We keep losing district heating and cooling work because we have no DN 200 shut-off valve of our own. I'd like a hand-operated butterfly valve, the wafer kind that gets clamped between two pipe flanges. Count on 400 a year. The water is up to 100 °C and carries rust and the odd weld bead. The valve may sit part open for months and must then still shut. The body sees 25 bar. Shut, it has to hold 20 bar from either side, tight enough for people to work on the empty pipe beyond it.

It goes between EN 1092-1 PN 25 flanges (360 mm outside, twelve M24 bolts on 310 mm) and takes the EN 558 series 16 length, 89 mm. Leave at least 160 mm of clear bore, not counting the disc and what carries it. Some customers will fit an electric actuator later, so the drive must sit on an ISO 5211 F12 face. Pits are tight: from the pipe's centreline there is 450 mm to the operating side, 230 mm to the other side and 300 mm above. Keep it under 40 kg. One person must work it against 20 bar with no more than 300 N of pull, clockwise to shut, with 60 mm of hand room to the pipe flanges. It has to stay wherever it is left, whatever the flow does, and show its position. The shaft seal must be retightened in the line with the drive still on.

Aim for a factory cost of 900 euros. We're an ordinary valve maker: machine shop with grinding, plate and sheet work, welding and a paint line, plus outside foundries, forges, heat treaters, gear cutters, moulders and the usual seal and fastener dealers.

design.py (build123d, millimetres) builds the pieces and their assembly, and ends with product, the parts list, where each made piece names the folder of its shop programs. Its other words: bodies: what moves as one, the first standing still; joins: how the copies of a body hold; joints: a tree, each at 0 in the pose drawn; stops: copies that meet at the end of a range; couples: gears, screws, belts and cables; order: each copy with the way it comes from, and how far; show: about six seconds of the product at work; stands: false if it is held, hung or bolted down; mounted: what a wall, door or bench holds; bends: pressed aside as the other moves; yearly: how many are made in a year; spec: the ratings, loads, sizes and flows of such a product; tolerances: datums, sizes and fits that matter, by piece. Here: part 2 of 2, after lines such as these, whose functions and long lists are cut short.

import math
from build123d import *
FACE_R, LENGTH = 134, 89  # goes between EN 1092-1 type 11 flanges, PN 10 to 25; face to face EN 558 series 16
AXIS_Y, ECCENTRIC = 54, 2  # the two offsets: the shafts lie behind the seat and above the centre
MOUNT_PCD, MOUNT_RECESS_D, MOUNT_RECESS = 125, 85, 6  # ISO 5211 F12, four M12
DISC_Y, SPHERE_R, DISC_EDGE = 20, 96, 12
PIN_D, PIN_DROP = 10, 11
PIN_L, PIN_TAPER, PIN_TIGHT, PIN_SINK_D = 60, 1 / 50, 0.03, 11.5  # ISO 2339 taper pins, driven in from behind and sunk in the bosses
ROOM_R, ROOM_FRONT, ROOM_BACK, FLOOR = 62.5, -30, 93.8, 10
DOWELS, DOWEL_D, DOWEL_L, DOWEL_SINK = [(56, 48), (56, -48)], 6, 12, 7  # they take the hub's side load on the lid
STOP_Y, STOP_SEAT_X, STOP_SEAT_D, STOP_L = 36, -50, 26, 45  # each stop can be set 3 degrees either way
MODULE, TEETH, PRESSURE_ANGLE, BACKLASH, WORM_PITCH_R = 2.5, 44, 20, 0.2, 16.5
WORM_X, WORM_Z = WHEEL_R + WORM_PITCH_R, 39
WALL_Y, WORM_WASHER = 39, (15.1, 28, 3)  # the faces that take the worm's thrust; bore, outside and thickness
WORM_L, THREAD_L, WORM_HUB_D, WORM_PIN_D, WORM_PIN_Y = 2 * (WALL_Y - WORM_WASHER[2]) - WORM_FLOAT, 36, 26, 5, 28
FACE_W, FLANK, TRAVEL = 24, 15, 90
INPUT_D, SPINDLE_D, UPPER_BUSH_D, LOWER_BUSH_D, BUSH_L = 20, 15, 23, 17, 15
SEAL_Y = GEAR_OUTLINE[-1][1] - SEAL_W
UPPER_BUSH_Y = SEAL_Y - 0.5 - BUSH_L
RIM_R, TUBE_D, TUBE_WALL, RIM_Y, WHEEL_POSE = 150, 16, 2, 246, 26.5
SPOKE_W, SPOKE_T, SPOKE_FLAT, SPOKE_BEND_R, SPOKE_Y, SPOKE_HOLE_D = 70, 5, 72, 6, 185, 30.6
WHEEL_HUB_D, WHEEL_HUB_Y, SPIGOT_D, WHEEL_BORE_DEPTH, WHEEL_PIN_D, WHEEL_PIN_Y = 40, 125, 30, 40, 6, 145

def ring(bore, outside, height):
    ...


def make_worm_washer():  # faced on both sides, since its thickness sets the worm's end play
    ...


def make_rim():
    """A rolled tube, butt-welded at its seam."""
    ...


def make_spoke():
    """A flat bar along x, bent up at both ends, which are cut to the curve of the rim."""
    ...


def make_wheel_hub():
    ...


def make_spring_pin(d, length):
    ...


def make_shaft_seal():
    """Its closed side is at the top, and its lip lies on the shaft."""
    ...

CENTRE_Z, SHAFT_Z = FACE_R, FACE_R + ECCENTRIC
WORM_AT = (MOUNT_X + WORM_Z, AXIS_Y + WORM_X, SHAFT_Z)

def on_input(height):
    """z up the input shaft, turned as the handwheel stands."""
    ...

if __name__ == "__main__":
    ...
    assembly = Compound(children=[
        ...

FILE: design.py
        *[on_input(y) * make_worm_washer() for y in (-WALL_Y, WALL_Y - WORM_WASHER[2])],  # Worm washer
        on_input(UPPER_BUSH_Y) * ring(INPUT_D, UPPER_BUSH_D, BUSH_L),  # Upper bush-1
        on_input(-WALL_Y - 0.5 - BUSH_L) * ring(SPINDLE_D, LOWER_BUSH_D, BUSH_L),  # Lower bush-1
        on_input(SEAL_Y) * make_shaft_seal(),  # Input seal-1

        on_input(WHEEL_HUB_Y) * make_wheel_hub(),  # Wheel hub-1
        on_input(WHEEL_PIN_Y) * Location((WHEEL_HUB_D / 2, 0, 0), (0, 90, 0)) * make_spring_pin(WHEEL_PIN_D, WHEEL_HUB_D),  # Wheel pin-1
        on_input(SPOKE_Y) * Rot(0, 0, 90) * make_spoke(),  # Spoke-1
        on_input(RIM_Y) * Rot(0, 0, 155) * make_rim(),  # Rim-1
    ])


def made(name, material, finish, **more):
    return {name: {"folder": name.lower().replace(" ", "_").replace("-", ""), "material": material, "finish": finish, **more}}


def copies(name, count):
    return [f"{name}-{k + 1}" for k in range(count)]


def put(names, way, travel, **more):
    return {"put": [names] if isinstance(names, str) else names, "from": way, "travel": travel, **more}


BLUE, WHITE, STAINLESS = "#3f7fb0 paint", "#e2e2e2 paint", "stainless steel"
RIGHT, LEFT, FRONT, BEHIND, ABOVE, BELOW = [1, 0, 0], [-1, 0, 0], [0, -1, 0], [0, 1, 0], [0, 0, 1], [0, 0, -1]
PIN_WAY = [math.cos(math.radians(WHEEL_POSE)), math.sin(math.radians(WHEEL_POSE)), 0]
SHAFT_AT = [0, AXIS_Y, SHAFT_Z]
MOUTHS = ([0, 5, CENTRE_Z], [0, LENGTH - 3, CENTRE_Z + 60])
BUSH = {"material": "mild steel strip with sintered bronze and PTFE lining", "finish": "tin-plated steel"}
THRUST_R = (SPINDLE_D + WORM_HUB_D) / 4  # the middle of the worm's end faces
A4 = {"material": "stainless steel 316", "finish": STAINLESS}

product = {
    "name": "Wafer type double eccentric butterfly valve DN 200 PN 25 with worm gear, shutting against 20 bar",
    "yearly": 400,
    "pieces": {
        **made("Body", "cast steel", BLUE),
        **made("Counter flange", "mild steel S235", "#8b8173 steel"),
        **made("Seat", "stainless steel 316", "chrome", flexible=True),
        **made("Front shim", "PTFE", "dark grey plastic"),
        **made("Back shim", "PTFE", "dark grey plastic"),
        **made("Disc", "stainless steel 316", "#c4b69c steel"),
        **made("Main shaft", "stainless steel 316", STAINLESS),
        **made("Subshaft", "stainless steel 316", STAINLESS),
        **made("Thrust washer", "PTFE", "white plastic"),
        **made("Cover", "mild steel S235", BLUE),
        **made("Cover gasket", "PTFE", "dark grey plastic"),
        **made("Back-up ring", "stainless steel 316", STAINLESS),
        **made("Seal bushing", "stainless steel 316", STAINLESS),
        **made("Gland", "stainless steel 316", STAINLESS),
        **made("Gear housing", "cast iron", WHITE, threads=[
            {"male": False, "d": 10, "pitch": 1.5, "from": [STOP_SEAT_X, y, WORM_Z], "to": [ROOM_FRONT, y, WORM_Z]} for y in (STOP_Y, -STOP_Y)]),
        **made("Lid", "cast iron", WHITE),
        **made("Lid gasket", "card", "grey card"),
        **made("Rating plate", "aluminium 5052-H32", "aluminium"),
        **made("Quadrant", "ductile iron", "cast iron"),
        **made("Worm", "steel C45", "steel"),
        **made("Worm washer", "phosphor bronze", "bronze"),
        **made("Input shaft", "stainless steel 420", STAINLESS),
        **made("Indicator", "acetal (POM)", "#9c9ca0 plastic"),
        **made("Wheel hub", "mild steel S235", WHITE),
        **made("Spoke", "mild steel S235", WHITE),
        **made("Rim", "mild steel S235", WHITE),
        "Disc pin": {"bought": f"taper pin ISO 2339 A {PIN_D} x {PIN_L}", "material": "duplex stainless steel 1.4462", "finish": "#c4b69c steel", "grams": 42},
        "Flange screw": {"bought": "ISO4762 M6x20", **A4},
        "Cover screw": {"bought": "ISO4762 M8x30", **A4, "finish": BLUE},
        "Earthing screw": {"bought": "ISO4762 M6x10", **A4},
        "Gland screw": {"bought": "ISO4017 M6x25", **A4},
        "Mounting bolt": {"bought": "ISO4017 M12x25", "finish": BLUE},
        "Lid screw": {"bought": "ISO4017 M6x16"},
        "Lid dowel": {"bought": f"ISO2338 {DOWEL_D}x{DOWEL_L}"},
        "Stop screw": {"bought": f"ISO4026 M10x{STOP_L}", "finish": "zinc steel"},
        "Lock nut": {"bought": "ISO4032 M10"},
        "Nut cap": {"bought": "push-on domed cap for M10 nuts", "material": "HDPE", "finish": "#9c9ca0 plastic", "grams": 3},
        "Shaft bearing": {"bought": "PTFE-lined stainless bush 30 x 31 x 70", "material": "stainless steel 316 mesh with PTFE lining", "finish": "dark grey plastic", "grams": 14},
        "Packing ring": {"bought": "die-formed graphite packing ring 25 x 35 x 5", "material": "graphite", "finish": "dark grey plastic", "grams": 4},
        "Outer O-ring": {"bought": "ORING 32x2", "material": "rubber FKM"},
        "Inner O-ring": {"bought": "ORING 25x2", "material": "rubber FKM"},
        "Hub O-ring": {"bought": "ORING 42x2", "material": "rubber NBR"},
        "Input seal": {"bought": "rotary shaft seal 20 x 30 x 5, type B (metal cased), nbr", "material": "rubber NBR", "finish": "#d0d0d0 steel", "grams": 6},
        "Key": {"bought": "parallel key DIN6885 A 8 x 7 x 50, steel C45", "material": "steel C45", "finish": "bright steel", "grams": 21},
        "Worm pin": {"bought": "slotted spring pin ISO 8752 5 x 26, heavy duty, 17.54 kN", "material": "spring steel", "finish": "oiled spring steel", "grams": 2},
        "Wheel pin": {"bought": "slotted spring pin ISO 8752 6 x 40, heavy duty, 26.04 kN", "material": "spring steel", "finish": "oiled spring steel", "grams": 5},
        "Upper bush": {"bought": "wrapped composite bush 20 x 23 x 15", **BUSH, "grams": 11},
        "Lower bush": {"bought": "wrapped composite bush 15 x 17 x 15", **BUSH, "grams": 6},
    },
    "bodies": {
        "frame": ["Body-1"],
        "disc": ["Disc-1", "Main shaft-1", "Subshaft-1", *copies("Disc pin", 3), *copies("Key", 2), "Quadrant-1", *copies("Hub O-ring", 3), "Indicator-1"],
        "handwheel": ["Input shaft-1", "Worm-1", "Worm pin-1", "Wheel hub-1", "Wheel pin-1", "Spoke-1", "Rim-1"],
    },
    "joins": [
        *[[name, "Disc-1", how] for name in copies("Disc pin", 3) for how in ("press", "weld")],  # driven home, then TIG seal-welded all round the small end, in the groove of the disc's front face
        *[[name, shaft, "press"] for name, shaft in zip(copies("Disc pin", 3), ("Main shaft-1", "Main shaft-1", "Subshaft-1"))],
        *[[name, "Body-1", "press"] for name in copies("Shaft bearing", 2)],
        *[[name, "Gear housing-1", "press"] for name in ("Upper bush-1", "Lower bush-1", "Input seal-1", *copies("Lid dowel", 2))],
        *[[cap, nut, "press"] for cap, nut in zip(copies("Nut cap", 2), copies("Lock nut", 2))],
        ["Worm pin-1", "Worm-1", "press"], ["Worm pin-1", "Input shaft-1", "press"],
        ["Wheel pin-1", "Wheel hub-1", "press"], ["Wheel pin-1", "Input shaft-1", "press"],
        ["Spoke-1", "Wheel hub-1", "weld"], ["Spoke-1", "Rim-1", "weld"],
        ["Indicator-1", "Hub O-ring-3", "press"], ["Rating plate-1", "Lid-1", "glue"],
    ],
    "joints": [
        {"name": "handwheel", "type": "hinge", "on": "frame", "moves": "handwheel", "at": list(WORM_AT), "axis": ABOVE, "range": [0, TRAVEL * TEETH]},
        {"name": "disc", "type": "hinge", "on": "frame", "moves": "disc", "at": SHAFT_AT, "axis": RIGHT, "range": [0, TRAVEL]},
    ],
    "couples": [{"follows": "disc", "drive": "handwheel", "ratio": 1 / TEETH, "between": ["Quadrant-1", "Worm-1"]}],
    "stops": [{"joint": "disc", "at": 0, "between": ["Quadrant-1", "Stop screw-1"]}, {"joint": "disc", "at": TRAVEL, "between": ["Quadrant-1", "Stop screw-2"]}],
    "bends": [["Seat-1", "Disc-1"]],  # the disc stretches the lip as it shuts

    "order": [
        {"put": ["Body-1"]},
        put("Shaft bearing-1", RIGHT, 121), put("Shaft bearing-2", LEFT, 95),
        put("Disc-1", FRONT, 80),
        put("Thrust washer-1", LEFT, 15), put("Subshaft-1", LEFT, 130), put("Main shaft-1", RIGHT, 166),
        put(copies("Disc pin", 3), BEHIND, 75),  # disc, shafts and pins are one marked set, whose holes were tapered together
        put(["Thrust washer-2", "Cover gasket-1"], LEFT, 10), put("Cover-1", LEFT, 10), put([*copies("Cover screw", 2), "Earthing screw-1"], LEFT, 35),
        put("Back-up ring-1", RIGHT, 111), put("Packing ring-1", RIGHT, 106), put("Packing ring-2", RIGHT, 106),
        {"group": "bushing", "steps": [{"put": ["Seal bushing-1"]}, put("Outer O-ring-1", LEFT, 10), put("Inner O-ring-1", RIGHT, 10)]},
        put("@bushing", RIGHT, 96), put("Gland-1", RIGHT, 76), put(copies("Gland screw", 2), LEFT, 26),
        put("Back shim-1", FRONT, 35), put("Seat-1", FRONT, 35), put("Front shim-1", FRONT, 35), put("Counter flange-1", FRONT, 35), put(copies("Flange screw", 4), FRONT, 30),
        put("Key-1", ABOVE, 15), put("Key-2", BELOW, 15),
        {"group": "gearbox", "steps": [
            {"put": ["Gear housing-1"]},
            put("Lower bush-1", ABOVE, 125), put("Upper bush-1", ABOVE, 25),
            {"group": "gears", "steps": [
                {"put": ["Quadrant-1"]}, put("Hub O-ring-1", LEFT, 10), put("Hub O-ring-2", RIGHT, 15), put("Worm-1", BEHIND, 15),
                put("Worm washer-1", BELOW, 10), put("Worm washer-2", ABOVE, 10)]},
            put("@gears", RIGHT, 60), put("Input shaft-1", ABOVE, 125), put("Worm pin-1", PIN_WAY, 45), put("Input seal-1", ABOVE, 110),
            put(copies("Lid dowel", 2), RIGHT, 15), put("Lid gasket-1", RIGHT, 20), put("Lid-1", RIGHT, 20), put(copies("Lid screw", 6), RIGHT, 25),
            put(copies("Stop screw", 2), FRONT, 45)]},
        put("@gearbox", RIGHT, 65), put(copies("Mounting bolt", 4), LEFT, 31),
        put(copies("Lock nut", 2), FRONT, 20), put(copies("Nut cap", 2), FRONT, 20), put("Hub O-ring-3", RIGHT, 10), put(["Indicator-1", "Rating plate-1"], RIGHT, 15),
        {"group": "wheel", "steps": [{"put": ["Wheel hub-1"]}, put("Spoke-1", ABOVE, 15), put("Rim-1", ABOVE, 25)]},
        put("@wheel", ABOVE, 45), put("Wheel pin-1", PIN_WAY, 45),
    ],
    "show": [{"move": {"handwheel": TRAVEL * TEETH}, "seconds": 4, "steady": True}, {"move": {"handwheel": 0}, "seconds": 3, "steady": True}],
    "stands": False,
    "mounted": ["Body-1", "Counter flange-1"],  # clamped between two pipe flanges
    "tolerances": {  # the lengths that set the worm's end play
        "Worm washer": {"datums": [[THRUST_R, 0, 0]], "features": [{"at": [THRUST_R, 0, WORM_WASHER[2]], "place": 0.05}]},
        "Worm": {"datums": [[THRUST_R, 0, -WORM_L / 2], [0, 0, 0]], "features": [{"at": [THRUST_R, 0, WORM_L / 2], "place": 0.02}]},
    },
    "spec": {
        "work": [{"drive": "handwheel", "by": "arm", "out": "disc", "travel": TRAVEL, "newtons": 400000}],
        "loads": [{"in": "Body-1", "bar": 25}, {"on": "Disc-1", "newtons": 52000, "way": [0, 1, 0], "at": [0, DISC_Y, CENTRE_Z]}, {"joint": "disc", "newton_metres": 400}],
        "flows": [{"of": "water", "bar": 20, "in": inlet, "out": outlet, "open": {"handwheel": TRAVEL * TEETH}, "shut": {"handwheel": 0}, "bore": 160}
                  for inlet, outlet in (MOUTHS, MOUTHS[::-1])],
        "mates": [["Body-1", f"PCD {MOUNT_PCD}"]],
        "grams": 33000,
    },
}
